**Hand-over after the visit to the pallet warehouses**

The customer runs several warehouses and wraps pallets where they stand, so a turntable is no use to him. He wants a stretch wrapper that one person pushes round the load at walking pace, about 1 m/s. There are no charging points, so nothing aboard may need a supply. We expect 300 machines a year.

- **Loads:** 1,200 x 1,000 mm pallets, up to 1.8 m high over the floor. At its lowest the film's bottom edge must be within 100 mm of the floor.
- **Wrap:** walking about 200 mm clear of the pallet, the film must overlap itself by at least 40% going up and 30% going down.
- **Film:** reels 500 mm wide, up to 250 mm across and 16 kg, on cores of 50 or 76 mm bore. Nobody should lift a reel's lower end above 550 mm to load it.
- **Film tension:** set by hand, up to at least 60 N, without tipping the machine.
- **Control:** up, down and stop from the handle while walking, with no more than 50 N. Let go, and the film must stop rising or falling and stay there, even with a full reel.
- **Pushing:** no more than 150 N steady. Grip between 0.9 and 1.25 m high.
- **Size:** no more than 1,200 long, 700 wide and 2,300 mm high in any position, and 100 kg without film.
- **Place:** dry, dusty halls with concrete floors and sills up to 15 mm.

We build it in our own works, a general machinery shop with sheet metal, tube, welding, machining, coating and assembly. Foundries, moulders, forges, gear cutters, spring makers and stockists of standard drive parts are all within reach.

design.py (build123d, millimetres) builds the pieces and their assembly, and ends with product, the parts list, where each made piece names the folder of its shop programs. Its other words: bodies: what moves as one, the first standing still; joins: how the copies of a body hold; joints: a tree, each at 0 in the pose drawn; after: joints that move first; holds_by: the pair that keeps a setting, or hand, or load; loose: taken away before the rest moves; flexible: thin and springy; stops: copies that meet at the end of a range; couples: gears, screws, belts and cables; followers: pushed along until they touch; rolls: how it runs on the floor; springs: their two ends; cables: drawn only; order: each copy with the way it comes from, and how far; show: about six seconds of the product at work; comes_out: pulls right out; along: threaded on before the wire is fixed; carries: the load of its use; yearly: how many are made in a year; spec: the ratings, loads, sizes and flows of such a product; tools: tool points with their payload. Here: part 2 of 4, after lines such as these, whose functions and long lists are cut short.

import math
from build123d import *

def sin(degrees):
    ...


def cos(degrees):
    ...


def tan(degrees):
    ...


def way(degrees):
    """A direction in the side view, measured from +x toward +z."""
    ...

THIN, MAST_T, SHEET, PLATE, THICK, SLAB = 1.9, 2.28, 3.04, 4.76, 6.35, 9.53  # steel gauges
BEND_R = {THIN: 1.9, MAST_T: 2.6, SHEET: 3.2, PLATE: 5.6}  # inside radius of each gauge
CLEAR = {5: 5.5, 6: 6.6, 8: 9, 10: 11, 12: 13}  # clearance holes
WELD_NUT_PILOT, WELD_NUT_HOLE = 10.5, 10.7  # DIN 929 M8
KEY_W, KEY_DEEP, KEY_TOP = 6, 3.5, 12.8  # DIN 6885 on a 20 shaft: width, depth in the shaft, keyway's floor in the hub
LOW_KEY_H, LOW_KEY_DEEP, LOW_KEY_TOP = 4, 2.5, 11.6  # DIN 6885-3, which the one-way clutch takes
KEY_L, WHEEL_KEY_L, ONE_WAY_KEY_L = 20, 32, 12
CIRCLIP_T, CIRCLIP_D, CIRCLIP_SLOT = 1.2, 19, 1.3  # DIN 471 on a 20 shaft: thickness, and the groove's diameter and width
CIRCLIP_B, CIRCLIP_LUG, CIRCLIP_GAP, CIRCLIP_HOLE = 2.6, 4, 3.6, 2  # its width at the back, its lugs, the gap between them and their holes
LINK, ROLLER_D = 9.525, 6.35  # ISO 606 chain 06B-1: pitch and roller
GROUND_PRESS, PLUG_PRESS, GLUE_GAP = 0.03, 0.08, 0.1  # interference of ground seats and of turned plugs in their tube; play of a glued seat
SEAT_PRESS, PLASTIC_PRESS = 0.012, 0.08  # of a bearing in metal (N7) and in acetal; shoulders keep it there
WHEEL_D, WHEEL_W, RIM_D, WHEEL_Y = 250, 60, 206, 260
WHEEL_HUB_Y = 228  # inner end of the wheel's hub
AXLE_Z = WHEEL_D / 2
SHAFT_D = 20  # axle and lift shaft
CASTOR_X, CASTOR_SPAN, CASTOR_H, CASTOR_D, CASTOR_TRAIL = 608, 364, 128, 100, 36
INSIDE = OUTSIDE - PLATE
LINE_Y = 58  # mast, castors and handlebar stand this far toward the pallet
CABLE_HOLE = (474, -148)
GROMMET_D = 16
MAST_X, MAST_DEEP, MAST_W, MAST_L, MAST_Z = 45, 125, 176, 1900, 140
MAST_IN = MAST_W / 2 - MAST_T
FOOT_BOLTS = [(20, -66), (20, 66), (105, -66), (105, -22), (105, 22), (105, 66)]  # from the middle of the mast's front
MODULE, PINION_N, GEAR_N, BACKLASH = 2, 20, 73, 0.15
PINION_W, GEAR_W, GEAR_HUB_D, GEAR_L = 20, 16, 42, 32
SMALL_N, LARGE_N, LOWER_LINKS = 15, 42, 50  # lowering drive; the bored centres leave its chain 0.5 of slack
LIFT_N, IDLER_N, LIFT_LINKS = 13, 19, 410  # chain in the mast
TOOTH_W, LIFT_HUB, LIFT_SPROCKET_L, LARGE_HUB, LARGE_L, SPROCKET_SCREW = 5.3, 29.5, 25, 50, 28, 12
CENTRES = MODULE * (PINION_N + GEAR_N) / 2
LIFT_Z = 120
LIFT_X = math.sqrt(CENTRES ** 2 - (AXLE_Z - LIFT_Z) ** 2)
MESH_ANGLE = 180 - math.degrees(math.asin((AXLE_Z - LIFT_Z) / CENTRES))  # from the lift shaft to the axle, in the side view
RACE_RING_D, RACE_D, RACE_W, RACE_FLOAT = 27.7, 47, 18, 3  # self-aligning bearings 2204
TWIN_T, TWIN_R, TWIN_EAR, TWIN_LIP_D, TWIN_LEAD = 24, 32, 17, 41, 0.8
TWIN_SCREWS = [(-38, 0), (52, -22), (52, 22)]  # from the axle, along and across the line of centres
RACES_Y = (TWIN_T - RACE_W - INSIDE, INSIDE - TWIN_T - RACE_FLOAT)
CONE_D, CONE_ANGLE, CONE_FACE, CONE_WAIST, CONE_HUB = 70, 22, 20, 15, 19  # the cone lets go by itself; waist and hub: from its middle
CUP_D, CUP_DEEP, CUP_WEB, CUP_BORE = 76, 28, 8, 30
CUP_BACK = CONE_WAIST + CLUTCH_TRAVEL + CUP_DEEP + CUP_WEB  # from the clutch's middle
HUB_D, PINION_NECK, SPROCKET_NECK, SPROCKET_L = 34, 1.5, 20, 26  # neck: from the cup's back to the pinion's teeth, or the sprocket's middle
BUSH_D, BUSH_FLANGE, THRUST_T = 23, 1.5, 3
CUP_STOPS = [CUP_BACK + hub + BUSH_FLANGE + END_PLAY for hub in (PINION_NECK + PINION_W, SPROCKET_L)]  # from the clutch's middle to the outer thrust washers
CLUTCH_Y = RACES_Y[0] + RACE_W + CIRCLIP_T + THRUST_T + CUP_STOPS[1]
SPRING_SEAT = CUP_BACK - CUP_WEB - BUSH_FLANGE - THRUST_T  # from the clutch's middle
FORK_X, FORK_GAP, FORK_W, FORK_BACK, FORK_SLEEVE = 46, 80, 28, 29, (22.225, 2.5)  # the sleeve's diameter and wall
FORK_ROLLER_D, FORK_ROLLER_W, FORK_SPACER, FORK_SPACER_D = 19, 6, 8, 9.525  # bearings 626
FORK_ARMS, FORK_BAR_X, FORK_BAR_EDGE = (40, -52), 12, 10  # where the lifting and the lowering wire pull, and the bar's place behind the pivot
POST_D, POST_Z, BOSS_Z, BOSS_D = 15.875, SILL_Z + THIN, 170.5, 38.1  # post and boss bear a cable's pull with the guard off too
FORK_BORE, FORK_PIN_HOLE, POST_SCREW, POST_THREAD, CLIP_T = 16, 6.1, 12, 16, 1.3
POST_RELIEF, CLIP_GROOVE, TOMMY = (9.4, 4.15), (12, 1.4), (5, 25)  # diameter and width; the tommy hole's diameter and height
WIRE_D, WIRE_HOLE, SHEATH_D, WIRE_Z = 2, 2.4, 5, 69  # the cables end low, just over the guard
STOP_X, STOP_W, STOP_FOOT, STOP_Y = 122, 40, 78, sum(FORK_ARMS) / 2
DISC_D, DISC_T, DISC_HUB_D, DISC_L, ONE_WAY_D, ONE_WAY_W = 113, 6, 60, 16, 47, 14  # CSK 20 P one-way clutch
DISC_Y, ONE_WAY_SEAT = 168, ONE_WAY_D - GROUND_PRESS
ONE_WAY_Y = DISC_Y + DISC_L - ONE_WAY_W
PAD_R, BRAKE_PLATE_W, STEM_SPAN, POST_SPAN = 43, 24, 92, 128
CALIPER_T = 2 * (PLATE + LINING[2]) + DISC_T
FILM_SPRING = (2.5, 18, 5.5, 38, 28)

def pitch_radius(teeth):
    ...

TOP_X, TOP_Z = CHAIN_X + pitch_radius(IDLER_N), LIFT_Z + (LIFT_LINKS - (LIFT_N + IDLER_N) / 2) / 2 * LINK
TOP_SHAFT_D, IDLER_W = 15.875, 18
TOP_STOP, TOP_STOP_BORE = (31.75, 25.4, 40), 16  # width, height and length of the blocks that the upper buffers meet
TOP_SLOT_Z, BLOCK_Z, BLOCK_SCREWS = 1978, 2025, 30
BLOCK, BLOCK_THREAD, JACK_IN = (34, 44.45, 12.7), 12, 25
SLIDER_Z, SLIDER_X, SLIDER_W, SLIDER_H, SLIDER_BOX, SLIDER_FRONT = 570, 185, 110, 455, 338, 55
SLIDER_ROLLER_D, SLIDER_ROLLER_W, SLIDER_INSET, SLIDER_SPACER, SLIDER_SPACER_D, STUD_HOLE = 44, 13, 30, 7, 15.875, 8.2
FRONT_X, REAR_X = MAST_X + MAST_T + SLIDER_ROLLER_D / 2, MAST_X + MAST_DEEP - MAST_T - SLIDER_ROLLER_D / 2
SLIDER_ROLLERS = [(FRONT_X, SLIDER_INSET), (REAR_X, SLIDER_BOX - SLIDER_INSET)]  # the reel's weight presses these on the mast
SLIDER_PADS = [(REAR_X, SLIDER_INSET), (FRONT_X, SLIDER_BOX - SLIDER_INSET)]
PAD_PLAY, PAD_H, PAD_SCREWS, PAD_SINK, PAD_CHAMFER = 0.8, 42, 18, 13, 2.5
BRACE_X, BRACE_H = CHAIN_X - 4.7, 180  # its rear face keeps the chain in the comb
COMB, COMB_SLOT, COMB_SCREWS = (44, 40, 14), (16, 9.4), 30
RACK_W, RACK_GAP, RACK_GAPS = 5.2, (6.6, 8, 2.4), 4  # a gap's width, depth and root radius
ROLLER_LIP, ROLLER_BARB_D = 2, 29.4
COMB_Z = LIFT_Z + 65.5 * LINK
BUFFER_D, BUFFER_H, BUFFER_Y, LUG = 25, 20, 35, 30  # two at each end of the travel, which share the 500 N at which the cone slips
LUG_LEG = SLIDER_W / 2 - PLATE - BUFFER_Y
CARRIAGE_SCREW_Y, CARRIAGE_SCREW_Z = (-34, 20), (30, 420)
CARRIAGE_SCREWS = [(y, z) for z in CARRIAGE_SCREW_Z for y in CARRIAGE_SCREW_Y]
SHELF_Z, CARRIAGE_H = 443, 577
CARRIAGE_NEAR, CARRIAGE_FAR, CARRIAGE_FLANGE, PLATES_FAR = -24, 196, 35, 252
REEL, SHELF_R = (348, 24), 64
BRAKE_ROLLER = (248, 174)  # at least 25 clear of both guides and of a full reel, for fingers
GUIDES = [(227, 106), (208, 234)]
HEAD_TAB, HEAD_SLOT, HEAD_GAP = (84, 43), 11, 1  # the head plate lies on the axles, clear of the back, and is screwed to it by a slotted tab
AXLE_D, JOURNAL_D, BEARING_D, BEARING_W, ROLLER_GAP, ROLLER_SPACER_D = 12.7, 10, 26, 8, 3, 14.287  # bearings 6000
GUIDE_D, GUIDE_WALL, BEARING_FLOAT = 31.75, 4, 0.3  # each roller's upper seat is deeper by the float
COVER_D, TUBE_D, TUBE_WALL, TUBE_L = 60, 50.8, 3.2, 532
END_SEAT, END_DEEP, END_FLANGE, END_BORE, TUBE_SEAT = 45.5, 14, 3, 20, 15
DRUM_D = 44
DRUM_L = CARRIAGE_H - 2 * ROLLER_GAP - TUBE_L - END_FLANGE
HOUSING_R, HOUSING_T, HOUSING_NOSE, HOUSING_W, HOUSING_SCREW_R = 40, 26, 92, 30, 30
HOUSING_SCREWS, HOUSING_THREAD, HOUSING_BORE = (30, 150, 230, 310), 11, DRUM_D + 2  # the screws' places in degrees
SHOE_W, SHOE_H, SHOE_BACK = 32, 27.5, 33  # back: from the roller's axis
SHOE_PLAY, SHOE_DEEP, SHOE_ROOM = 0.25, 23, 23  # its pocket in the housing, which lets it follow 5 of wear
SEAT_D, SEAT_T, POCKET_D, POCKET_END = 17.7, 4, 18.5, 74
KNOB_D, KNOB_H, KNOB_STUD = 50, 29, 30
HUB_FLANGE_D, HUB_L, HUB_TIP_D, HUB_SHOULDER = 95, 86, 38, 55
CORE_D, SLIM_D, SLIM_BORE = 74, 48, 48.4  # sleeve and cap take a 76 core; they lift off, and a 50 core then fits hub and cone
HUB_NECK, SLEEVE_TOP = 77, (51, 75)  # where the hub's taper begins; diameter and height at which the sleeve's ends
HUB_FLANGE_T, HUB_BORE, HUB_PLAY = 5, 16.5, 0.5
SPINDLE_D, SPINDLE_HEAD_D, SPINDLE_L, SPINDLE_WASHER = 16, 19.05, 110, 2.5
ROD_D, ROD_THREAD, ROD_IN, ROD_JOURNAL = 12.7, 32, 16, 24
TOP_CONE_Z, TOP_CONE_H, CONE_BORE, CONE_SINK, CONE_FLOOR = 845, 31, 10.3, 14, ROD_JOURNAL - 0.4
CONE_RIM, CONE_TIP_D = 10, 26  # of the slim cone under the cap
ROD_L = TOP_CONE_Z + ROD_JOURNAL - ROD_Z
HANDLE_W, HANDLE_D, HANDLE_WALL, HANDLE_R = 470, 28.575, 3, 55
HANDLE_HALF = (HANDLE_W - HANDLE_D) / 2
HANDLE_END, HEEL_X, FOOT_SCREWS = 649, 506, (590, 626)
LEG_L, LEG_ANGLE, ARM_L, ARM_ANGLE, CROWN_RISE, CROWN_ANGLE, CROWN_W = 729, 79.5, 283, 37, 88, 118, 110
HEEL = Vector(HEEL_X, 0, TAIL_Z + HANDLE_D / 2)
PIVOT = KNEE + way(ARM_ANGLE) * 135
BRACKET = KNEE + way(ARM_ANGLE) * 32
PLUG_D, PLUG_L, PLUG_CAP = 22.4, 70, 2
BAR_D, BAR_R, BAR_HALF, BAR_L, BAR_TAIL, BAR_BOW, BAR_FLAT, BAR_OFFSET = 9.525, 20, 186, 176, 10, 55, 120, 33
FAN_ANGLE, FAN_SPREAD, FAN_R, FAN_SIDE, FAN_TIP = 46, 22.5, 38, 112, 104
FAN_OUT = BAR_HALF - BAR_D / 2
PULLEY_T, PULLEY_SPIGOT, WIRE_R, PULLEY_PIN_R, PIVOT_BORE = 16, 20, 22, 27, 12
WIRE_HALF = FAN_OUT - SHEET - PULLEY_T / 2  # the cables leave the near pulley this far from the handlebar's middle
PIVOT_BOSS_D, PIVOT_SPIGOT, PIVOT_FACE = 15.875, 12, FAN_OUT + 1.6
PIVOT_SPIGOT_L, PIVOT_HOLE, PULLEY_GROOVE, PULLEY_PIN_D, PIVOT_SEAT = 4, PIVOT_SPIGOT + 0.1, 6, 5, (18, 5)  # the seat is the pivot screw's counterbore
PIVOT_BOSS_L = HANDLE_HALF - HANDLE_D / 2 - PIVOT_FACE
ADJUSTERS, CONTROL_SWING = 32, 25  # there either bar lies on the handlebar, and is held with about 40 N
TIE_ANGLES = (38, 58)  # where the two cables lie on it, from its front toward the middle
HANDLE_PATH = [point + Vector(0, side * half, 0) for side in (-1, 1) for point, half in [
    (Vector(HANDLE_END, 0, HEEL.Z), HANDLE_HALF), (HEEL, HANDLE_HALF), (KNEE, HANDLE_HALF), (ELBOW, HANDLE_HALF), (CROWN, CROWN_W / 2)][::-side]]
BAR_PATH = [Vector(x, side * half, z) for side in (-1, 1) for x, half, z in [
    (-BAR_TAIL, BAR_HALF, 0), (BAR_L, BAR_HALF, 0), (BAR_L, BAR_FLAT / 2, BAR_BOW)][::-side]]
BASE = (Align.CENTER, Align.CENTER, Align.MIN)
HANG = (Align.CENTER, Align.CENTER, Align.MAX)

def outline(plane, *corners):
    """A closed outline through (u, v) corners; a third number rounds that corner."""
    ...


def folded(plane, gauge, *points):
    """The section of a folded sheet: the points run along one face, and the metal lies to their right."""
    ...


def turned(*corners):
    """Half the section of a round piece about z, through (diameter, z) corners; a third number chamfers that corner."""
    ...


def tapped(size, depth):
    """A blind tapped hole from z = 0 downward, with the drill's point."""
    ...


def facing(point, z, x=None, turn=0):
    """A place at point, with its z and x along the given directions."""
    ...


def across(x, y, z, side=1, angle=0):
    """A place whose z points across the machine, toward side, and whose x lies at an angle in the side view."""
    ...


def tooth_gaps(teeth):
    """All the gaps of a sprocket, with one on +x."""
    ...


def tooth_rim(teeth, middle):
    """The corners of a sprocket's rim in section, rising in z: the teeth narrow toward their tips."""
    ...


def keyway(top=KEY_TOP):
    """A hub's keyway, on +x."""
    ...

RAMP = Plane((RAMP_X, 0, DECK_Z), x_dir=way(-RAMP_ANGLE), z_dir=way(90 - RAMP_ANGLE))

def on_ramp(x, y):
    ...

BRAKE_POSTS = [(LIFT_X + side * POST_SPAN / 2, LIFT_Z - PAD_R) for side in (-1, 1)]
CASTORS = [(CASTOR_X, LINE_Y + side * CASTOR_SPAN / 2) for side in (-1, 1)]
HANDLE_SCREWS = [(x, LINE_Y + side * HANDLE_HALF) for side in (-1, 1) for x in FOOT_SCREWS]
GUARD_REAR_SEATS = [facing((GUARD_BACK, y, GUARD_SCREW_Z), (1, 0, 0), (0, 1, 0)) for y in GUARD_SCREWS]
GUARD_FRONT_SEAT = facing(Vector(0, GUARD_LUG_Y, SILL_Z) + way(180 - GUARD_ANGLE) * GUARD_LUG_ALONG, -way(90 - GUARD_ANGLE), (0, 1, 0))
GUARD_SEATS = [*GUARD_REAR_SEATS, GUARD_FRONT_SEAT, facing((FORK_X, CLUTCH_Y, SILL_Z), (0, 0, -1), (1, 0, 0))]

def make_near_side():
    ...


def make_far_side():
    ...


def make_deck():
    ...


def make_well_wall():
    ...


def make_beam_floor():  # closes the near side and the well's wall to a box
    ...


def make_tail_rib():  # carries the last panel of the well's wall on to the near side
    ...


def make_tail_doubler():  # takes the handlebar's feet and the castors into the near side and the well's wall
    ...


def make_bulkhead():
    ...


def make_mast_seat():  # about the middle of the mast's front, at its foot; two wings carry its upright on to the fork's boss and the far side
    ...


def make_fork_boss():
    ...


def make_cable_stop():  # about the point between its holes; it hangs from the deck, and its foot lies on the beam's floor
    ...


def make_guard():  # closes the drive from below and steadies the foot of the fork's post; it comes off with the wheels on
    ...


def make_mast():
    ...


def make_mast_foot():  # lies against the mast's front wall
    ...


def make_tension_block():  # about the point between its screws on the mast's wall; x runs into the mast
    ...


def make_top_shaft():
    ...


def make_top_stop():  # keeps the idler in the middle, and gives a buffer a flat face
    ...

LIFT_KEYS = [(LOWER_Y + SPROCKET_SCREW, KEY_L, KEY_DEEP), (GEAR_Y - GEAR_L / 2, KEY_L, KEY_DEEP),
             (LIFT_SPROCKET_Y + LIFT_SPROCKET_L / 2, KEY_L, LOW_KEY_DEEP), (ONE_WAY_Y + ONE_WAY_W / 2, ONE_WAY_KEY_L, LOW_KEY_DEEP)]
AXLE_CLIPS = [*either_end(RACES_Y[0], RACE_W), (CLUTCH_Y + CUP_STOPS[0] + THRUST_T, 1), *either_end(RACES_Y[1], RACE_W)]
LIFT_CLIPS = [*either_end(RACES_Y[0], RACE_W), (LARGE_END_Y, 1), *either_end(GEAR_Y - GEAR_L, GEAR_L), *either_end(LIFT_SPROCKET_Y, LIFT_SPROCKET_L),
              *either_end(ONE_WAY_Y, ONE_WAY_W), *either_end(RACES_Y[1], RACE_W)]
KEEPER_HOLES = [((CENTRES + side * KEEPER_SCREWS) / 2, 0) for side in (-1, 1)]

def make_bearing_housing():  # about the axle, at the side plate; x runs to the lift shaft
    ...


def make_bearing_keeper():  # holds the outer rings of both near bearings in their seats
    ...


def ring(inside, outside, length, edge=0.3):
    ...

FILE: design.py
# ---------------------------------------------------------------- slider

PAD_HOLES = [(x, z + side * PAD_SCREWS / 2) for x, z in SLIDER_PADS for side in (-1, 1)]


def make_slider_cheek():  # x as in the machine, y up from the slider's bottom edge
    back, neck = SLIDER_X - PLATE, SLIDER_X - 28
    with BuildPart() as cheek:
        with BuildSketch():
            add(outline(Plane.XY, (SLIDER_FRONT, 0, 5), (back, 0), (back, SLIDER_H), (neck, SLIDER_H, 5), (neck, SLIDER_BOX, 6), (SLIDER_FRONT, SLIDER_BOX, 5)))
            with Locations(((FRONT_X + REAR_X) / 2 + 8, SLIDER_BOX / 2)):
                RectangleRounded(66, 210, 20, mode=Mode.SUBTRACT)
        extrude(amount=PLATE)
        with Locations(*SLIDER_ROLLERS):
            Hole(STUD_HOLE / 2)
        with Locations(*PAD_HOLES):
            Hole(CLEAR[6] / 2)
    return cheek.part


def make_slider_back():  # about the middle of its bottom edge
    with BuildPart() as back:
        with BuildSketch():
            Rectangle(SLIDER_W, SLIDER_H, align=(Align.CENTER, Align.MIN))
            with Locations((0, COMB_Z - SLIDER_Z)):
                RectangleRounded(56, 120, 15, mode=Mode.SUBTRACT)  # the comb is reached through here
        extrude(amount=-PLATE)
        with Locations(*CARRIAGE_SCREWS):
            Hole(WELD_NUT_HOLE / 2)
    return back.part


def make_slider_brace():
    with BuildPart() as brace:
        Box(SLIDER_W - 2 * PLATE, BRACE_H, THICK, align=HANG)
        with GridLocations(COMB_SCREWS, 0, 2, 1):
            Hole(6 / 2)
    return brace.part


def make_lug():  # about its tapped hole; it takes a buffer on the slider, and the guard's front screw
    with BuildPart() as lug:
        extrude(outline(Plane.XY, (-LUG / 2, LUG_LEG - LUG, 8), (LUG / 2, LUG_LEG - LUG, 8), (LUG / 2, LUG_LEG), (-LUG / 2, LUG_LEG)), SLAB)
        Hole(6 / 2)
    return lug.part


ROLLER_SEAT_D, ROLLER_BARB_Z = 30 - PLASTIC_PRESS, ROLLER_LIP + 9.2


def make_slider_roller():  # a bearing 6200 snaps in behind its barb
    with BuildPart() as roller:
        revolve(turned((24, 0), (SLIDER_ROLLER_D, 0, 1), (SLIDER_ROLLER_D, SLIDER_ROLLER_W, 1), (ROLLER_BARB_D, SLIDER_ROLLER_W, 0.6), (ROLLER_BARB_D, ROLLER_BARB_Z),
                       (ROLLER_SEAT_D, ROLLER_BARB_Z), (ROLLER_SEAT_D, ROLLER_LIP), (24, ROLLER_LIP)))
    return roller.part


def make_slider_spacer():
    return ring(JOURNAL_D + 0.2, SLIDER_SPACER_D, SLIDER_SPACER)


PAD_T, PAD_REACH, PAD_SEAT = MAST_IN - SLIDER_W / 2 - PAD_PLAY, SLIDER_ROLLER_D / 2 - PAD_PLAY, 10


def make_slider_pad():  # fills a corner of the mast and takes the film's side pull
    with BuildPart() as pad:
        with BuildSketch():
            with Locations((PAD_REACH, 0)):
                RectangleRounded(PAD_REACH + 11, PAD_H, 4, align=(Align.MAX, Align.CENTER))
        extrude(amount=PAD_T)
        chamfer(pad.faces().sort_by(Axis.Z)[-1].edges(), PAD_CHAMFER)
        with Locations((0, 0, PAD_T)):
            with GridLocations(0, PAD_SCREWS, 1, 2):
                CounterBoreHole(CLEAR[6] / 2, PAD_SINK / 2, PAD_T - PAD_SEAT)
    return pad.part


def make_chain_comb():  # a short rack: four of the chain's rollers lie between its teeth
    with BuildPart() as comb:
        with BuildSketch():
            RectangleRounded(*COMB[:2], 3)
        extrude(amount=-COMB[2])
        with BuildSketch():
            Rectangle(COMB_SLOT[0], COMB[1])
            Rectangle(RACK_W, COMB[1], mode=Mode.SUBTRACT)
        extrude(amount=-COMB_SLOT[1], mode=Mode.SUBTRACT)
        with BuildSketch(Plane.YZ):
            with GridLocations(LINK, 0, RACK_GAPS, 1):
                RectangleRounded(RACK_GAP[0], 2 * RACK_GAP[1], RACK_GAP[2])
        extrude(amount=RACK_W, both=True, mode=Mode.SUBTRACT)
        with GridLocations(COMB_SCREWS, 0, 2, 1):
            Hole(CLEAR[6] / 2)
    return comb.part


# ---------------------------------------------------------------- carriage: plates with x and y as in the machine

HOUSING_HOLES = [(HOUSING_SCREW_R * cos(angle), HOUSING_SCREW_R * sin(angle)) for angle in HOUSING_SCREWS]


def shoe_room(play):
    """The room round the film brake's shoe, from its back toward the roller's axis."""
    with BuildSketch() as room:
        with Locations((0, SHOE_BACK + play)):
            RectangleRounded(SHOE_W + 2 * play, SHOE_ROOM + play, 3.5, align=(Align.CENTER, Align.MAX))
    return room.sketch


def make_carriage_back():
    with BuildPart() as back:
        extrude(folded(Plane.XY, SHEET, (SLIDER_X + CARRIAGE_FLANGE, CARRIAGE_NEAR), (SLIDER_X, CARRIAGE_NEAR), (SLIDER_X, CARRIAGE_FAR)), CARRIAGE_H - HEAD_GAP)
        with Locations(*[facing((SLIDER_X, LINE_Y + y, SLIDER_Z + z - SHELF_Z), (-1, 0, 0)) for y, z in CARRIAGE_SCREWS]):
            Hole(CLEAR[8] / 2)
    return back.part


def make_shelf():
    with BuildPart() as shelf:
        with BuildSketch():
            with Locations(REEL):
                Circle(SHELF_R)
            with Locations((SLIDER_X + 6, CARRIAGE_NEAR + 6), (SLIDER_X + 6, PLATES_FAR - 6)):
                Circle(6)
            with Locations((BRAKE_ROLLER[0], PLATES_FAR - HOUSING_R)):
                Circle(HOUSING_R)
            make_hull()
        extrude(amount=-PLATE)
        with Locations(BRAKE_ROLLER, *GUIDES):
            Hole(CLEAR[6] / 2)
        with Locations(REEL):
            Hole(CLEAR[10] / 2)
    return shelf.part


def make_head_plate():  # stays clear of a 250 reel, which is loaded from above
    edge, (x, y), (wide, deep) = SLIDER_X + CARRIAGE_FLANGE, BRAKE_ROLLER, HEAD_TAB
    face, middle, root = SLIDER_X + SHEET, LINE_Y + sum(CARRIAGE_SCREW_Y) / 2, SHEET + BEND_R[PLATE] + PLATE + 1
    with BuildPart() as head:
        extrude(outline(Plane.XY, (SLIDER_X, CARRIAGE_NEAR, 6), (edge, CARRIAGE_NEAR, 3), (edge, 72, 30), (x + HOUSING_R, y - 16, 30), (x + HOUSING_R, y + 25, 30),
                        (x + 10, PLATES_FAR, 15), (SLIDER_X, PLATES_FAR, 6)), PLATE)
        with Locations((SLIDER_X, middle)):
            Box(2 * root, wide + 2 * PLATE, PLATE, align=BASE, mode=Mode.SUBTRACT)
        extrude(folded(Plane.XZ.offset(-middle), PLATE, (face, -deep), (face, PLATE), (edge - 10, PLATE)), wide / 2, both=True)
        with BuildSketch(Plane.YZ.offset(face)):
            with Locations(*[(LINE_Y + screw, SLIDER_Z + CARRIAGE_SCREW_Z[1] - SHELF_Z - CARRIAGE_H) for screw in CARRIAGE_SCREW_Y]):
                SlotOverall(HEAD_SLOT, CLEAR[8], rotation=90)
        extrude(amount=PLATE, mode=Mode.SUBTRACT)
        with Locations(BRAKE_ROLLER, *GUIDES, *[(x + u, y + v) for u, v in HOUSING_HOLES]):
            Hole(CLEAR[6] / 2)
        extrude(Pos(x, y) * shoe_room(2 * SHOE_PLAY), PLATE, mode=Mode.SUBTRACT)  # a worn shoe lifts out through here
    return head.part


def make_shoe_cover():  # about the roller's axis; it lies under the head washer
    half, end = SHOE_W / 2 + 3, SHOE_BACK + 4
    with BuildPart() as cover:
        extrude(outline(Plane.XY, (-half, -half, 15), (half, -half, 15), (half, end, 6), (-half, end, 6)), THIN)
        Hole(CLEAR[6] / 2)
    return cover.part


def make_roller_axle():
    seat = ROLLER_GAP + BEARING_W
    with BuildPart() as axle:
        revolve(turned((0, 0), (JOURNAL_D, 0, 0.5), (JOURNAL_D, seat), (AXLE_D, seat), (AXLE_D, CARRIAGE_H - seat), (JOURNAL_D, CARRIAGE_H - seat), (JOURNAL_D, CARRIAGE_H, 0.5), (0, CARRIAGE_H)))
        with Locations(Pos(0, 0, CARRIAGE_H), Rot(180, 0, 0)):
            add(tapped(6, 12), mode=Mode.SUBTRACT)
    return axle.part


def make_roller_spacer():
    return ring(JOURNAL_D + 0.2, ROLLER_SPACER_D, ROLLER_GAP)


def seated_tube(outside, wall, length, seat, deep, deeper=0):
    """A tube with a bored seat in each end; the upper one may be deeper."""
    bore, floor = outside - 2 * wall, length - deep - deeper
    with BuildPart() as tube:
        revolve(turned((seat, 0, 0.5), (outside, 0, 0.5), (outside, length, 0.5), (seat, length, 0.5), (seat, floor), (bore, floor), (bore, deep), (seat, deep)))
    return tube.part


def make_guide_roller():
    return seated_tube(GUIDE_D, GUIDE_WALL, CARRIAGE_H - 2 * ROLLER_GAP, BEARING_D - SEAT_PRESS, BEARING_W, BEARING_FLOAT)


def make_roller_tube():
    return seated_tube(TUBE_D, TUBE_WALL, TUBE_L, END_SEAT, TUBE_SEAT)


def make_roller_cover():
    with BuildPart() as cover:
        Cylinder(COVER_D / 2, TUBE_L, align=BASE)
        Hole(TUBE_D / 2)
    return cover.part


def roller_end(deep, *head):
    """A plug for the brake roller's tube, about its shoulder; deep: its bearing's seat; head: the corners above the flange."""
    top, seat = head[-1][1], BEARING_D - SEAT_PRESS
    with BuildPart() as end:
        revolve(turned((END_BORE, -END_DEEP), (END_SEAT + PLUG_PRESS, -END_DEEP, 1), (END_SEAT + PLUG_PRESS, 0), (TUBE_D - 1, 0), *head, (seat, top, 0.5), (seat, top - deep), (END_BORE, top - deep)))
    return end.part


def make_roller_plug():
    return roller_end(BEARING_W, (TUBE_D - 1, END_FLANGE, 0.5))


def make_brake_drum():
    return roller_end(BEARING_W + BEARING_FLOAT, (TUBE_D - 1, END_FLANGE, 0.5), (DRUM_D, END_FLANGE), (DRUM_D, DRUM_L, 1))


def make_brake_housing():  # about the roller's axis, under the head plate
    with BuildPart() as housing:
        with BuildSketch() as plan:
            Circle(HOUSING_R)
            with Locations((0, HOUSING_NOSE)):
                RectangleRounded(HOUSING_W, HOUSING_NOSE, 4, align=(Align.CENTER, Align.MAX))
            fillet(plan.vertices().filter_by_position(Axis.Y, 0, HOUSING_R, inclusive=(False, True)), 10)
        extrude(amount=-HOUSING_T)
        Hole(HOUSING_BORE / 2)
        extrude(shoe_room(SHOE_PLAY), -SHOE_DEEP, mode=Mode.SUBTRACT)
        with Locations(*HOUSING_HOLES):
            add(tapped(6, HOUSING_THREAD), mode=Mode.SUBTRACT)
        with Locations(across(0, POCKET_END, -HOUSING_T / 2)):  # spring and seat go in from the near side
            Hole(10 / 2)
            Cylinder(POCKET_D / 2, POCKET_END + HOUSING_R, align=HANG, mode=Mode.SUBTRACT)
            Cone(POCKET_D / 2, 0, POCKET_D / 2 / tan(59), align=BASE, mode=Mode.SUBTRACT)
    return housing.part


def make_brake_shoe():  # about the drum's axis, to which its face is cut
    with BuildPart() as shoe:
        with BuildSketch() as plan:
            Rectangle(SHOE_W, SHOE_BACK, align=(Align.CENTER, Align.MIN))
            Circle(DRUM_D / 2, mode=Mode.SUBTRACT)
            fillet(plan.vertices().group_by(Axis.Y)[-1], 4)
            fillet(plan.vertices().group_by(Axis.Y)[0], 1)
        extrude(amount=SHOE_H)
    return shoe.part


def make_spring_seat():
    with BuildPart() as seat:
        revolve(turned((0, -4), (12.5, -4, 0.5), (12.5, 0), (SEAT_D, 0), (SEAT_D, SEAT_T, 0.5), (0, SEAT_T)))
    return seat.part


def make_spindle_foot():
    with BuildPart() as foot:
        revolve(turned((0, 0), (SPINDLE_D, 0, 0.5), (SPINDLE_D, HUB_L + HUB_PLAY), (SPINDLE_HEAD_D, HUB_L + HUB_PLAY), (SPINDLE_HEAD_D, SPINDLE_L, 0.5), (0, SPINDLE_L)))
        add(tapped(10, 16), rotation=(180, 0, 0), mode=Mode.SUBTRACT)
        with Locations((0, 0, SPINDLE_L)):
            add(tapped(12, ROD_IN + 3), mode=Mode.SUBTRACT)
    return foot.part


def make_spindle_rod():
    shoulder = ROD_L - ROD_JOURNAL
    with BuildPart() as rod:
        revolve(turned((0, 0), (12, 0, 1.2), (12, ROD_THREAD), (ROD_D, ROD_THREAD), (ROD_D, shoulder), (JOURNAL_D, shoulder), (JOURNAL_D, ROD_L, 0.5), (0, ROD_L)))
        with Locations((0, 0, ROD_L)):
            add(tapped(6, 13), mode=Mode.SUBTRACT)
    return rod.part


def make_reel_hub():
    with BuildPart() as hub:
        revolve(turned((HUB_BORE, 0, 0.5), (HUB_FLANGE_D, 0, 0.5), (HUB_FLANGE_D, HUB_FLANGE_T, 1), (SLIM_D, HUB_FLANGE_T), (SLIM_D, HUB_NECK), (HUB_TIP_D, HUB_L), (HUB_BORE, HUB_L, 0.5)))
    return hub.part


def make_hub_sleeve():  # stands on the hub's flange
    with BuildPart() as sleeve:
        revolve(turned((SLIM_BORE, HUB_FLANGE_T, 1), (CORE_D, HUB_FLANGE_T, 0.5), (CORE_D, HUB_SHOULDER), SLEEVE_TOP, (SLIM_BORE, SLEEVE_TOP[1])))
    return sleeve.part


def make_top_cone():
    with BuildPart() as cone:
        revolve(turned((CONE_BORE, 0), (SLIM_D, 0, 1), (SLIM_D, CONE_RIM), (CONE_TIP_D, CONE_FLOOR), (CONE_BORE, CONE_FLOOR)))
    return cone.part


def make_cone_cap():  # lies on the top cone's tip, and is centred by its rim
    with BuildPart() as cap:
        revolve(turned((SLIM_BORE, 0, 1), (CORE_D, 0, 1), (CORE_D, 5), (HUB_TIP_D, TOP_CONE_H), (CONE_SINK, TOP_CONE_H), (CONE_SINK, CONE_FLOOR),
                       (CONE_TIP_D + 1, CONE_FLOOR), (SLIM_BORE, CONE_RIM + 0.5)))
    return cap.part


# ---------------------------------------------------------------- handlebar and control bars, about their middle plane

def bent(path, radius, outside, wall=0):
    """Rod or tube, bent along a path."""
    with BuildPart() as piece:
        with BuildLine() as line:
            FilletPolyline(*path, radius=radius)
        with BuildSketch(Plane(path[0], z_dir=path[1] - path[0])):
            Circle(outside / 2)
            if wall:
                Circle(outside / 2 - wall, mode=Mode.SUBTRACT)
        sweep(path=line.wire())
    return piece.part


def make_handlebar():
    with BuildPart() as handlebar:
        add(bent(HANDLE_PATH, HANDLE_R, HANDLE_D, HANDLE_WALL))
        with Locations(*[(x, y - LINE_Y, HEEL.Z) for x, y in HANDLE_SCREWS]):
            Cylinder(CLEAR[8] / 2, HANDLE_D, align=HANG, mode=Mode.SUBTRACT)
        with Locations(*[across(PIVOT.X, side * HANDLE_HALF, PIVOT.Z, side) for side in (-1, 1)]):
            Cylinder(PIVOT_HOLE / 2, HANDLE_D, align=HANG, mode=Mode.SUBTRACT)
    return handlebar.part


def make_foot_plug():  # about the tube's end; takes the screws from below
    with BuildPart() as plug:
        revolve(turned((0, -PLUG_L), (PLUG_D, -PLUG_L, 1), (PLUG_D, 0), (28, 0), (28, PLUG_CAP, 0.8), (0, PLUG_CAP)))
        with Locations(*[facing((0, 0, x - HANDLE_END), (1, 0, 0)) for x in FOOT_SCREWS]):
            Hole(8 / 2)
    return plug.part


def make_pivot_boss():
    with BuildPart() as boss:
        revolve(turned((0, -PIVOT_SPIGOT_L), (PIVOT_SPIGOT, -PIVOT_SPIGOT_L, 0.5), (PIVOT_SPIGOT, 0), (PIVOT_BOSS_D, 0), (PIVOT_BOSS_D, PIVOT_BOSS_L, 0.3), (0, PIVOT_BOSS_L)))
        with Locations((0, 0, PIVOT_BOSS_L)):
            add(tapped(8, 15), mode=Mode.SUBTRACT)
    return boss.part


def make_cable_bracket():  # about the tube's axis; y runs toward the handlebar's middle
    reach, half = HANDLE_HALF - WIRE_HALF, ADJUSTERS / 2 + 9
    with BuildPart() as bracket:
        extrude(outline(Plane.XY, (-12, 0), (12, 0), (12, 10), (half, reach - 9, 8), (half, reach + 9, 6), (-half, reach + 9, 6), (-half, reach - 9, 8), (-12, 10)), SLAB)
        Hole(HANDLE_D / 2)
        with Locations((0, reach)):
            with GridLocations(ADJUSTERS, 0, 2, 1):
                Hole(6 / 2)
    return bracket.part


def make_control_bar():
    return bent(BAR_PATH, BAR_R, BAR_D)


def make_fan_plate():  # about its pivot; the two bars are welded along its straight edges
    root = Vector(0, FAN_R).rotate(Axis.Z, FAN_SPREAD)
    corner = root + Vector(FAN_SIDE, 0).rotate(Axis.Z, FAN_SPREAD)
    with BuildPart() as fan:
        with BuildSketch() as face:
            with BuildLine():
                ThreePointArc(root, (-FAN_R, 0), (root.X, -root.Y))
                Polyline(root, corner, (FAN_TIP, 0), (corner.X, -corner.Y), (root.X, -root.Y))
            make_face()
            fillet(face.vertices().filter_by_position(Axis.X, 1, 2 * FAN_TIP), 6)
        extrude(amount=SHEET)
        Hole((PULLEY_SPIGOT + 0.3) / 2)
    return fan.part


def make_cable_pulley():  # about its face on the fan plate
    floor, low, high = 2 * WIRE_R - WIRE_D, (PULLEY_T - PULLEY_GROOVE) / 2, (PULLEY_T + PULLEY_GROOVE) / 2
    sink, seat = PIVOT_SEAT[0], PULLEY_T - PIVOT_SEAT[1]
    with BuildPart() as pulley:
        revolve(turned((PIVOT_BORE, -SHEET, 0.5), (PULLEY_SPIGOT, -SHEET, 0.5), (PULLEY_SPIGOT, 0), (2 * FAN_R - 1, 0), (2 * FAN_R - 1, low), (floor, low), (floor, high), (2 * FAN_R - 1, high),
                       (2 * FAN_R - 1, PULLEY_T, 1), (sink, PULLEY_T), (sink, seat), (PIVOT_BORE, seat)))
        with Locations((PULLEY_PIN_R, 0)):
            Hole(PULLEY_PIN_D / 2)  # a screw across the groove takes the eyes of both cables
    return pulley.part


# ---------------------------------------------------------------- bought units

def make_tyre():
    with BuildPart() as tyre:
        Cylinder(WHEEL_D / 2, WHEEL_W)
        fillet(tyre.edges().filter_by(GeomType.CIRCLE), 7)
        Hole(RIM_D / 2)
    return tyre.part


def make_wheel_centre():  # plain outside, ribbed inside
    face, hub, well = WHEEL_W / 2, WHEEL_HUB_Y - WHEEL_Y, RIM_D - 12
    with BuildPart() as centre:
        revolve(turned((SHAFT_D + 0.1, hub), (50, hub, 1), (50, 17), (well, 17), (well, -face), (RIM_D, -face), (RIM_D, face), (well, face, 1.5), (well - 4, 22), (70, 22), (64, face, 1), (SHAFT_D + 0.1, face)))
        with Locations((0, 0, 17)):
            with PolarLocations((well + 50) / 4, 8, 22.5):
                Box(well / 2 - 23, 4, 38, align=HANG)
        extrude(keyway(), WHEEL_W, both=True, mode=Mode.SUBTRACT)
    return centre.part


def make_castor_head():
    with BuildPart() as head:
        revolve(turned((12.2, 0), (50, 0, 2), (50, -5), (16.2, -5), (16.2, -7.9), (21, -7.9), (21, -9.9), (12.2, -9.9)))
    return head.part


def make_castor_fork():
    axle = (CASTOR_TRAIL, CASTOR_D / 2 - CASTOR_H)
    with BuildPart() as fork:
        with BuildSketch(Plane.XY.offset(-5.2)):
            Circle(25)
            with Locations((-16, 0)):
                Rectangle(44, 41, align=(Align.MIN, Align.CENTER))
            Circle(8.2, mode=Mode.SUBTRACT)
        extrude(amount=-2.5)
        for y in (-20.5, 18):  # the legs trail back to the axle
            extrude(outline(Plane.XZ.offset(y), (-16, -5.2), (-13, -25), (axle[0] - 7, axle[1] - 12, 9), (axle[0] + 12, axle[1] - 12, 9), (28, -5.2)), 2.5)
        with Locations(across(axle[0], 0, axle[1])):
            Cylinder(7, 47)
            Cylinder(7, 36, mode=Mode.SUBTRACT)
            Cylinder(4, 36)
    return fork.part


def make_braked_castor_fork():
    with BuildPart() as fork:
        add(make_castor_fork())
        extrude(outline(Plane.XZ, (22, -7), (40, -7), (60, -19), (97, -31), (97, -35), (58, -23), (22, -20)), 18, both=True)
    return fork.part


def make_castor_wheel():  # about its own axle
    with BuildPart() as wheel:
        Cylinder(CASTOR_D / 2, 32)
        fillet(wheel.edges().filter_by(GeomType.CIRCLE), 6)
        with Locations(Pos(0, 0, 11), Pos(0, 0, -11) * Rot(180, 0, 0)):
            Cylinder(37, 5, align=BASE, mode=Mode.SUBTRACT)
        Cylinder(9, 35.6)
        Hole(4.1)
    return wheel.part


def chain_pins(first, second, centres, links, start=0):
    """The pins of a closed chain, clockwise from the top of a sprocket at the origin and round another on +x; start: in pitches."""
    r1, r2 = pitch_radius(first), pitch_radius(second)
    lean = math.degrees(math.asin((r1 - r2) / centres))
    run, wrap = centres * cos(lean) / LINK, second * (0.5 - lean / 180)
    whole = 2 * run + wrap + first * (0.5 + lean / 180)
    pins = []
    for s in ((start + k * whole / links) % whole for k in range(links)):
        if s < run:
            pins.append(Vector(s * LINK, r1).rotate(Axis.Z, -lean))
        elif s < run + wrap:
            pins.append(Vector(centres, 0) + Vector(0, r2).rotate(Axis.Z, -lean - (s - run) * 360 / second))
        elif s < 2 * run + wrap:
            pins.append(Vector((2 * run + wrap - s) * LINK, -r1).rotate(Axis.Z, lean))
        else:
            pins.append(Vector(0, -r1).rotate(Axis.Z, lean - (s - 2 * run - wrap) * 360 / first))
    return pins


def chain(pins):
    """Roller chain 06B-1: inner and outer links in turn."""
    links = []
    for outside, inside, pin, width in ((8.53, 5.72, ROLLER_D, 5.72), (10.73, 8.63, 3.28, 13.5)):
        with BuildPart() as link:
            with BuildSketch():
                SlotCenterToCenter(LINK, 8.26)
            extrude(amount=outside / 2, both=True)
            Box(3 * LINK, LINK, inside, mode=Mode.SUBTRACT)
            with GridLocations(LINK, 0, 2, 1):
                Cylinder(pin / 2, width)
                if pin == ROLLER_D:
                    Hole(1.7)
        links.append(link.part.solid())
    places = [Location((a + b) / 2, math.degrees(math.atan2(b.Y - a.Y, b.X - a.X))) for a, b in zip(pins, pins[1:] + pins[:1])]
    return Part(Compound([links[k % 2].moved(place) for k, place in enumerate(places)]).wrapped)


LOWER_LEAN = math.degrees(math.asin((pitch_radius(LARGE_N) - pitch_radius(SMALL_N)) / CENTRES))
LOWER_PINS = chain_pins(LARGE_N, SMALL_N, CENTRES, LOWER_LINKS, (MESH_ANGLE - 90 - LOWER_LEAN) * LARGE_N / 360 % 1)
LIFT_PINS = chain_pins(LIFT_N, IDLER_N, math.hypot(TOP_X - LIFT_X, TOP_Z - LIFT_Z), LIFT_LINKS)


def make_lowering_chain():
    return chain(LOWER_PINS)


def make_lift_chain():
    return chain(LIFT_PINS)


def make_large_sprocket():  # about the middle of its teeth, with a set screw's hole over the keyway
    end = LARGE_L - TOOTH_W / 2
    with BuildPart() as sprocket:
        revolve(turned((SHAFT_D, -TOOTH_W / 2), *tooth_rim(LARGE_N, 0), (LARGE_HUB, TOOTH_W / 2), (LARGE_HUB, end, 0.5), (SHAFT_D, end)))
        extrude(tooth_gaps(LARGE_N), TOOTH_W / 2, both=True, mode=Mode.SUBTRACT)
        extrude(keyway(), LARGE_L, both=True, mode=Mode.SUBTRACT)
        with Locations(facing((LARGE_HUB / 2, 0, SPROCKET_SCREW), (1, 0, 0))):
            Hole(6 / 2, LARGE_HUB / 2)
    return sprocket.part


def make_idler():
    with BuildPart() as idler:
        revolve(turned((24.1, -6), (44, -6, 1), (44, -TOOTH_W / 2), *tooth_rim(IDLER_N, 0), (44, TOOTH_W / 2), (44, 6, 1), (24.1, 6)))
        extrude(tooth_gaps(IDLER_N), TOOTH_W / 2, both=True, mode=Mode.SUBTRACT)
    return idler.part


def make_idler_ring():
    return ring(TOP_SHAFT_D, 24, IDLER_W)


def make_one_way_inner():
    with BuildPart() as inner:
        add(ring(SHAFT_D, 31, ONE_WAY_W))
        extrude(keyway(LOW_KEY_TOP), ONE_WAY_W, mode=Mode.SUBTRACT)
    return inner.part


def make_one_way_outer():
    return ring(31.1, ONE_WAY_D, ONE_WAY_W)


def flanged_bush(bore, outside, length, flange, thick):
    """The flange stands on z = 0, and the body goes down."""
    with BuildPart() as bush:
        revolve(turned((bore, thick - length), (outside, thick - length, 0.3), (outside, 0), (flange, 0), (flange, thick), (bore, thick, 0.3)))
    return bush.part


def make_clutch_bush():  # solid plastic, for an H7 seat and a shaft h6 to h9; pressed in, its bore is E10
    return flanged_bush(SHAFT_D + 0.05, BUSH_D, 11.5, 30, BUSH_FLANGE)


def make_pivot_bush():
    return flanged_bush(10.06, PIVOT_BORE, 12, 18, 1)


def key(length, height=KEY_W):
    with BuildPart() as piece:
        with BuildSketch():
            SlotOverall(length, KEY_W)
        extrude(amount=height)
        chamfer(piece.faces().sort_by(Axis.Z)[0].edges() + piece.faces().sort_by(Axis.Z)[-1].edges(), 0.3)
    return piece.part


def make_buffer():
    with BuildPart() as buffer:
        revolve(turned((0, -10), (6, -10, 0.6), (6, 0), (BUFFER_D, 0), (BUFFER_D, BUFFER_H, 2), (0, BUFFER_H)))
    return buffer.part


def make_knob():  # the hub's face is at z = 0, and the stud goes down
    with BuildPart() as knob:
        with BuildSketch(Plane.XY.offset(KNOB_H / 2)) as grip:
            Circle(KNOB_D / 2)
            with PolarLocations(KNOB_D / 2 + 4, 10):
                Circle(5.5, mode=Mode.SUBTRACT)
            fillet(grip.vertices(), 2)
        extrude(amount=KNOB_H / 2)
        revolve(turned((0, 0), (KNOB_D + 1, 0), (KNOB_D + 1, KNOB_H - 5), (KNOB_D - 16, KNOB_H), (0, KNOB_H)), mode=Mode.INTERSECT)
        revolve(turned((0, -KNOB_STUD), (10, -KNOB_STUD, 0.9), (10, 0), (18, 0), (20, KNOB_H / 2), (0, KNOB_H / 2)))
    return knob.part


ADJUSTER_L, ADJUSTER_OUT, ADJUSTER_CUP = 22, 8, 8  # thread, how much of it stands out behind the plate, depth of the sheath's cup


def make_adjuster():  # the thread goes down from z = 0
    with BuildPart() as adjuster:
        revolve(turned((WIRE_HOLE, -ADJUSTER_L), (6, -ADJUSTER_L, 0.5), (6, 0), (9, 0, 0.4), (9, ADJUSTER_CUP + 3, 0.4), (5.4, ADJUSTER_CUP + 3), (5.4, 3), (WIRE_HOLE, 3)))
    return adjuster.part


def make_grommet():
    with BuildPart() as grommet:
        revolve(turned((13, 1.5, 0.4), (21, 1.5, 0.6), (21, 0), (GROMMET_D, 0), (GROMMET_D, -SHEET), (21, -SHEET), (21, -SHEET - 1.5, 0.6), (13, -SHEET - 1.5, 0.4)))
    return grommet.part


TIE_R = (HANDLE_D + SHEATH_D) / 2 + 0.2

def make_cable_tie():  # round the tube and both cables
    with BuildPart() as tie:
        for grown, mode in ((1.2, Mode.ADD), (0, Mode.SUBTRACT)):
            with BuildSketch():
                Circle(HANDLE_D / 2 + grown)
                with Locations(*[(TIE_R * cos(angle), TIE_R * sin(angle)) for angle in TIE_ANGLES]):
                    Circle(SHEATH_D / 2 + 0.2 + grown)
                make_hull()
            extrude(amount=1.8, both=True, mode=mode)
        with Locations(Rot(0, 0, TIE_ANGLES[1]) * Pos(TIE_R + SHEATH_D / 2 + 2.6, 0, 0)):
            Box(4.4, 5, 6)
    return tie.part


# ---------------------------------------------------------------- standard fasteners and bearings

BUTTON = {6: (10.5, 3.3, 4), 8: (14, 4.4, 5), 10: (17.5, 5.5, 6)}  # ISO 7380: head diameter, height, key
HEXAGON = {6: (10, 4), 8: (13, 5.3), 10: (16, 6.4), 12: (18, 7.5)}  # ISO 4017: across flats, head height
NYLOC = {6: (5.2, 7), 8: (6.8, 9.2), 12: (10.8, 14.4)}  # ISO 7040: height of the hexagon, and in all
SUNK_HEAD, WASHER_T = 17.92, 1.6  # ISO 10642 M8; ISO 7089 M6 and M8
BALL_RACES = {626: (6, 10.2, FORK_ROLLER_D, FORK_ROLLER_W), 2204: (SHAFT_D, RACE_RING_D, RACE_D, RACE_W),
              6000: (10, 15.1, BEARING_D, BEARING_W), 6200: (10, 16.4, 30, 9)}  # bore, inner ring, outside, width


def hexagon(z, flats):
    with BuildSketch(Plane.XY.offset(z)) as sketch:
        RegularPolygon(flats / 2, 6, major_radius=False)
    return sketch.sketch


def socket_screw(size, length, key_size, depth, *head):
    """A screw about the face that bears; head: its corners from the shank upward."""
    top = head[-1][1]
    with BuildPart() as screw:
        revolve(turned((0, -length), (size, -length, 0.6), *head, (0, top)))
        extrude(hexagon(top, key_size), -depth, mode=Mode.SUBTRACT)
    return screw.part


def button_screw(size, length):
    head, high, key_size = BUTTON[size]
    with BuildPart() as screw:
        with BuildSketch(Plane.XZ):
            with BuildLine():
                Polyline((0.2 * head, high), (0, high), (0, -length), (size / 2 - 0.6, -length), (size / 2, 0.6 - length), (size / 2, 0), (head / 2, 0), (head / 2, 0.15 * high))
                ThreePointArc((head / 2, 0.15 * high), (0.38 * head, 0.68 * high), (0.2 * head, high))
            make_face()
        revolve()
        extrude(hexagon(high, key_size), -0.6 * high, mode=Mode.SUBTRACT)
    return screw.part


def cap_screw(length):  # ISO 4762 M6
    return socket_screw(6, length, 5, 3.3, (6, 0), (10, 0), (10, 6, 0.5))


def make_cap_screw():  # ISO 10642 M8 x 20
    return socket_screw(8, 20, 5, 3.5, (8, 4 - SUNK_HEAD / 2), (SUNK_HEAD, 0))


def grub_screw(size, length):  # ISO 4026
    return socket_screw(size, length, size / 2, 3, (size, 0))


def shoulder_screw(length):  # ISO 7379, shoulder 10, M8
    return socket_screw(8, 13, 5, 4.2, (8, -2.8), (6.25, -2.8), (6.25, 0), (10, 0, 0.3), (10, length - 2), (9.4, length - 2), (9.4, length), (16, length), (16, length + 7, 0.64))


def hexagon_body(size, height):
    flats = HEXAGON[size][0]
    with BuildPart() as body:
        extrude(hexagon(0, flats), height)
        revolve(turned((0, 0), (flats, 0), (1.16 * flats, 0.06 * flats), (1.16 * flats, height - 0.06 * flats), (flats, height), (0, height)), mode=Mode.INTERSECT)
    return body.part


def bolt(size, length):
    with BuildPart() as piece:
        add(hexagon_body(size, HEXAGON[size][1]))
        revolve(turned((0, -length), (size, -length, 0.6), (size, 0), (0, 0)))
    return piece.part


def nut(size, height, overall=0):
    with BuildPart() as piece:
        add(hexagon_body(size, height))
        if overall:
            with Locations((0, 0, height)):
                Cone(0.47 * HEXAGON[size][0], 0.4 * HEXAGON[size][0], overall - height, align=BASE)
        Hole(size / 2)
    return piece.part


def washer(bore, outside, thick):
    with BuildPart() as piece:
        Cylinder(outside / 2, thick, align=BASE)
        Hole(bore / 2)
    return piece.part


def make_clinch_nut():
    with BuildPart() as piece:
        revolve(turned((6, -0.9), (8.7, -0.9), (8.7, 0), (11, 0), (11, 4), (6, 4)))
    return piece.part


def make_weld_nut():  # DIN 929 M8
    with BuildPart() as piece:
        extrude(hexagon(0, 14), 6.5)
        Cylinder(WELD_NUT_PILOT / 2, 0.9, align=HANG)
        Hole(8 / 2)
    return piece.part


def make_e_clip():  # DIN 6799 12, open toward +x
    with BuildPart() as clip:
        add(washer(CLIP_GROOVE[0], 23, CLIP_T))
        extrude(outline(Plane.XY, (0, -5), (6, -5), (13, -6), (13, 6), (6, 5), (0, 5)), CLIP_T, mode=Mode.SUBTRACT)
    return clip.part


def make_circlip():  # sprung into its groove, with its gap toward -y
    inner, lug = CIRCLIP_D / 2, (CIRCLIP_GAP + CIRCLIP_LUG) / 2
    with BuildPart() as clip:
        with BuildSketch() as flat:
            with Locations((0, 0.2 * CIRCLIP_B)):
                Circle(inner + 0.8 * CIRCLIP_B)
            with Locations((-lug, -0.6 * inner), (lug, -0.6 * inner)):
                Rectangle(CIRCLIP_LUG, inner + CIRCLIP_LUG, align=(Align.CENTER, Align.MAX))
            Circle(inner + CIRCLIP_LUG, mode=Mode.INTERSECT)
            Circle(inner, mode=Mode.SUBTRACT)
            Rectangle(CIRCLIP_GAP, inner + 2 * CIRCLIP_LUG, align=(Align.CENTER, Align.MAX), mode=Mode.SUBTRACT)
            fillet(flat.vertices(), 0.15 * CIRCLIP_B)
            with Locations(*[(side * lug, -math.sqrt((inner + CIRCLIP_LUG - CIRCLIP_HOLE) ** 2 - lug ** 2)) for side in (-1, 1)]):
                Circle(CIRCLIP_HOLE / 2, mode=Mode.SUBTRACT)
        extrude(amount=CIRCLIP_T)
    return clip.part


def inner_ring(number):
    bore, shoulder, outside, width = BALL_RACES[number]
    return washer(bore, shoulder, width)


def outer_ring(number):
    bore, shoulder, outside, width = BALL_RACES[number]
    return ring(shoulder + 0.2, outside, width)


# ---------------------------------------------------------------- places

SIDES = (-1, 1)  # near, far
X, Y, Z = Vector(1, 0, 0), Vector(0, 1, 0), Vector(0, 0, 1)
FLIP = Rot(180, 0, 0)


def up(distance):
    return Pos(0, 0, distance)


def on_axle(y, side=1, angle=0):
    return across(0, y, AXLE_Z, side, angle)


def on_lift_shaft(y, side=1):
    return across(LIFT_X, y, LIFT_Z, side, 180)


def on_top_shaft(y, side=1, angle=180):
    return across(TOP_X, LINE_Y + y, TOP_Z, side, angle)


def radial(radius, z):
    """On a round piece, looking outward along its x."""
    return facing((radius, 0, z), X, Z)


def on_leg(distance, angle=0, radius=0):
    """A point beside the near leg of the handlebar."""
    return HEEL + Y * NEAR_LEG + way(LEG_ANGLE) * distance + (way(LEG_ANGLE + 90) * cos(angle) + Y * sin(angle)) * radius


MAST = Pos(MAST_X, LINE_Y, MAST_Z)
TWINS = [on_axle(side * INSIDE, -side, MESH_ANGLE - 180) for side in SIDES]
RACES = [place(y) for place in (on_axle, on_lift_shaft) for y in RACES_Y]
CIRCLIPS = [*[on_axle(*clip) for clip in AXLE_CLIPS], *[on_lift_shaft(*clip) for clip in LIFT_CLIPS]]
MAST_FIXINGS = [MAST * Pos(x, y, 0) for x, y in FOOT_BOLTS]
CASTOR_HEADS = [Pos(x, y, CASTOR_H) for x, y in CASTORS]
CASTOR_WHEELS = [across(x + CASTOR_TRAIL, y, CASTOR_D / 2) for x, y in CASTORS]
WHEELS = [on_axle(side * WHEEL_Y, side) for side in SIDES]

LOWER_FAR = max(LOWER_PINS, key=lambda pin: pin.X)  # the teeth stand in mesh with their gear and chain
PINION_ANGLE = MESH_ANGLE - 180 - (180 - MESH_ANGLE) * GEAR_N / PINION_N + 180 / PINION_N
SMALL_ANGLE = MESH_ANGLE + math.degrees(math.atan2(LOWER_FAR.Y, LOWER_FAR.X - CENTRES))
CUP_SIDES = (1, -1)  # of the clutch's middle: lifting, lowering
CUP_BACKS = [on_axle(CLUTCH_Y + side * CUP_BACK, side, angle) for side, angle in zip(CUP_SIDES, (PINION_ANGLE, SMALL_ANGLE))]
CLUTCH_BUSHES = [place for back, length in zip(CUP_BACKS, (PINION_NECK + PINION_W, SPROCKET_L)) for place in (back * up(-CUP_WEB) * FLIP, back * up(length))]
SIDE_SPRINGS = [on_axle(CLUTCH_Y + side * CONE_HUB, side) for side in CUP_SIDES]
FAR_CLIP_Y = RACES_Y[1] + RACE_W + CIRCLIP_T
THRUST_WASHERS = [*[on_axle(CLUTCH_Y + side * y, side) for side, stop in zip(CUP_SIDES, CUP_STOPS) for y in (SPRING_SEAT, stop)], on_axle(FAR_CLIP_Y)]
FORK = Pos(FORK_X, CLUTCH_Y, AXLE_Z)
FORK_ROLLERS = [facing((0, CLUTCH_Y, AXLE_Z + side * (FORK_GAP / 2 - FORK_SPACER)), -side * Z, X) for side in SIDES]
NIPPLES = [facing((FORK_X + FORK_BAR_X + THICK, CLUTCH_Y + arm, WIRE_Z), X, Z) for arm in FORK_ARMS]
KEY_SEAT, SET_SCREW_L = SHAFT_D / 2 - KEY_DEEP, 6
LIFT_KEY_SEATS = [on_lift_shaft(y) * radial(SHAFT_D / 2 - depth, 0) for y, length, depth in LIFT_KEYS]
ONE_WAY = on_lift_shaft(ONE_WAY_Y)
POSTS = [across(x, INSIDE, z, -1) for x, z in BRAKE_POSTS]
CALIPER = across(LIFT_X, DISC_Y + (DISC_T + CALIPER_T) / 2, LIFT_Z - PAD_R, -1)
BRAKE_STEMS = [CALIPER * Pos(side * STEM_SPAN / 2, 0, 0) for side in SIDES]
TOP_STOPS = [on_top_shaft(side * IDLER_W / 2, side, 0) for side in SIDES]
BLOCKS = [facing((TOP_X, LINE_Y + side * MAST_IN, BLOCK_Z), Z, -side * Y) for side in SIDES]

ROLLER_STUDS = [across(x, LINE_Y + side * SLIDER_W / 2, SLIDER_Z + z, side) for x, z in SLIDER_ROLLERS for side in SIDES]
PADS = [across(x, LINE_Y + side * SLIDER_W / 2, SLIDER_Z + z, side, 180 * (x == FRONT_X)) for x, z in SLIDER_PADS for side in SIDES]
PAD_FIXINGS = [pad * Pos(0, side * PAD_SCREWS / 2, PAD_SEAT) for pad in PADS for side in SIDES]
LUGS = [facing((TOP_X, LINE_Y + side * BUFFER_Y, SLIDER_Z + z), Z, side * X) for z in (0, SLIDER_BOX - SLAB) for side in SIDES]
CARRIAGE_FIXINGS = [facing((SLIDER_X, LINE_Y + y, SLIDER_Z + z), X, Y) for y, z in CARRIAGE_SCREWS]
COMB_PLACE = facing((BRACE_X, LINE_Y, COMB_Z), -X, Y)
ROLLERS = [Pos(*point, SHELF_Z) for point in (BRAKE_ROLLER, *GUIDES)]
ROLLER_BEARINGS = [roller * up(z) for roller in ROLLERS for z in (ROLLER_GAP, CARRIAGE_H - ROLLER_GAP - BEARING_W)]
TUBE = ROLLERS[0] * up(ROLLER_GAP + END_FLANGE)
HEAD = ROLLERS[0] * up(CARRIAGE_H)
SHOE = across(*BRAKE_ROLLER, SHELF_Z + CARRIAGE_H - HOUSING_T / 2, 1, 90)
SEAT = SHOE * up(SHOE_BACK + FILM_SPRING[4])
SPINDLE = Pos(*REEL, SHELF_Z + SPINDLE_WASHER)
KNOB_IN = SHOE_BACK + FILM_SPRING[4] + SEAT_T + KNOB_STUD - HOUSING_NOSE  # until its hub meets the housing
SEAT_BACK = POCKET_END + 0.5 - SHOE_BACK - FILM_SPRING[4] - SEAT_T  # until the spring's seat lies in the pocket's point

NEAR_LEG = LINE_Y - HANDLE_HALF
FANS = [across(PIVOT.X, LINE_Y + side * FAN_OUT, PIVOT.Z, -side, FAN_ANGLE) for side in SIDES]
BARS = [facing(PIVOT + Y * LINE_Y + way(leg + 90) * side * BAR_OFFSET, way(leg + 90), way(leg)) for side in SIDES for leg in [FAN_ANGLE + side * FAN_SPREAD]]
CABLE_BRACKET = facing(BRACKET + Y * NEAR_LEG, way(ARM_ANGLE), way(ARM_ANGLE - 90))
ADJUSTER_SEATS = [CABLE_BRACKET * Pos(-side * ADJUSTERS / 2, HANDLE_HALF - WIRE_HALF, 0) * FLIP for side in SIDES]  # lifting, lowering
ADJUSTER_SEATS += [facing((STOP_X + PLATE, CLUTCH_Y + arm, WIRE_Z), X, Y) for arm in FORK_ARMS]
GROMMET = RAMP.location * Pos(*on_ramp(*CABLE_HOLE))


def copies(piece, places, then=Pos()):
    return [place * then * piece for place in places]


if __name__ == "__main__":
    screw_6x12, screw_8x16, set_screw, key_20 = button_screw(6, 12), button_screw(8, 16), grub_screw(6, SET_SCREW_L), key(KEY_L)
    washer_6, washer_8, lock_nut_6, lug, weld_nut = washer(6.4, 12, WASHER_T), washer(8.4, 16, WASHER_T), nut(6, *NYLOC[6]), make_lug(), make_weld_nut()
    assembly = Compound(children=[
        Pos() * make_near_side(),  # Near side-1
        Pos() * make_far_side(),  # Far side-1
        Pos() * make_deck(),  # Deck-1
        Pos() * make_well_wall(),  # Well wall-1
        Pos() * make_beam_floor(),  # Beam floor-1
        Pos() * make_tail_rib(),  # Tail rib-1
        Pos() * make_tail_doubler(),  # Tail doubler-1
        Pos() * make_bulkhead(),  # Bulkhead-1
        MAST * make_mast_seat(),  # Mast seat-1
        Pos(FORK_X, CLUTCH_Y, BOSS_Z) * make_fork_boss(),  # Fork boss-1
        *copies(weld_nut, MAST_FIXINGS, up(-PLATE) * FLIP),  # Seat nut
        Pos(STOP_X, CLUTCH_Y + STOP_Y, WIRE_Z) * make_cable_stop(),  # Cable stop-1
        Pos() * make_guard(),  # Guard-1
        GUARD_FRONT_SEAT * up(-THIN) * FLIP * lug,  # Guard lug-1
        *copies(make_clinch_nut(), GUARD_REAR_SEATS, up(-PLATE - THIN) * FLIP),  # Clinch nut
        *copies(screw_6x12, GUARD_SEATS),  # Guard screw
        GROMMET * make_grommet(),  # Grommet-1
        *copies(make_castor_head(), CASTOR_HEADS),  # Castor head
        CASTOR_HEADS[0] * make_braked_castor_fork(),  # Braked castor fork-1
        CASTOR_HEADS[1] * make_castor_fork(),  # Castor fork-1
        *copies(make_castor_wheel(), CASTOR_WHEELS),  # Castor wheel
        *copies(bolt(12, 35), CASTOR_HEADS, up(THICK + SHEET)),  # Castor bolt
        *copies(nut(12, *NYLOC[12]), CASTOR_HEADS, up(-9.9) * FLIP),  # Castor nut

        MAST * make_mast(),  # Mast-1
        MAST * make_mast_foot(),  # Mast foot-1
        *copies(washer_8, MAST_FIXINGS, up(SLAB)),  # Mast washer
        *copies(bolt(8, 25), MAST_FIXINGS, up(SLAB + WASHER_T)),  # Mast bolt
        on_top_shaft(0, 1, 90) * make_top_shaft(),  # Top shaft-1
        on_top_shaft(0) * make_idler(),  # Idler-1
        on_top_shaft(-IDLER_W / 2) * make_idler_ring(),  # Idler ring-1
        *copies(make_top_stop(), TOP_STOPS),  # Top stop
        *copies(set_screw, TOP_STOPS, radial(TOP_SHAFT_D / 2 + SET_SCREW_L, TOP_STOP[2] / 2)),  # Top stop screw
        *copies(washer_8, [on_top_shaft(side * MAST_W / 2, side) for side in SIDES]),  # Top shaft washer
        *copies(screw_8x16, [on_top_shaft(side * MAST_W / 2, side) for side in SIDES], up(WASHER_T)),  # Top shaft screw
        *copies(make_tension_block(), BLOCKS),  # Tension block
        *copies(screw_6x12, [across(TOP_X + end * BLOCK_SCREWS / 2, LINE_Y + side * MAST_W / 2, BLOCK_Z, side) for side in SIDES for end in SIDES]),  # Block screw
        *copies(bolt(6, 50), BLOCKS, Pos(JACK_IN, 0, BLOCK[2] / 2)),  # Tension bolt
        *copies(nut(6, 5.2), BLOCKS, Pos(JACK_IN, 0, -BLOCK[2] / 2) * FLIP),  # Tension nut

        *copies(make_bearing_housing(), TWINS),  # Bearing housing
        *copies(inner_ring(2204), RACES),  # Bearing ring
        *copies(outer_ring(2204), RACES),  # Bearing outer ring
        TWINS[0] * up(TWIN_T) * make_bearing_keeper(),  # Bearing keeper-1
        *copies(screw_6x12, [TWINS[0] * Pos(*point, TWIN_T + SHEET) for point in KEEPER_HOLES]),  # Keeper screw
        *copies(button_screw(10, 25), [twin * Pos(*point, -PLATE) for twin in TWINS for point in TWIN_SCREWS], FLIP),  # Bearing screw
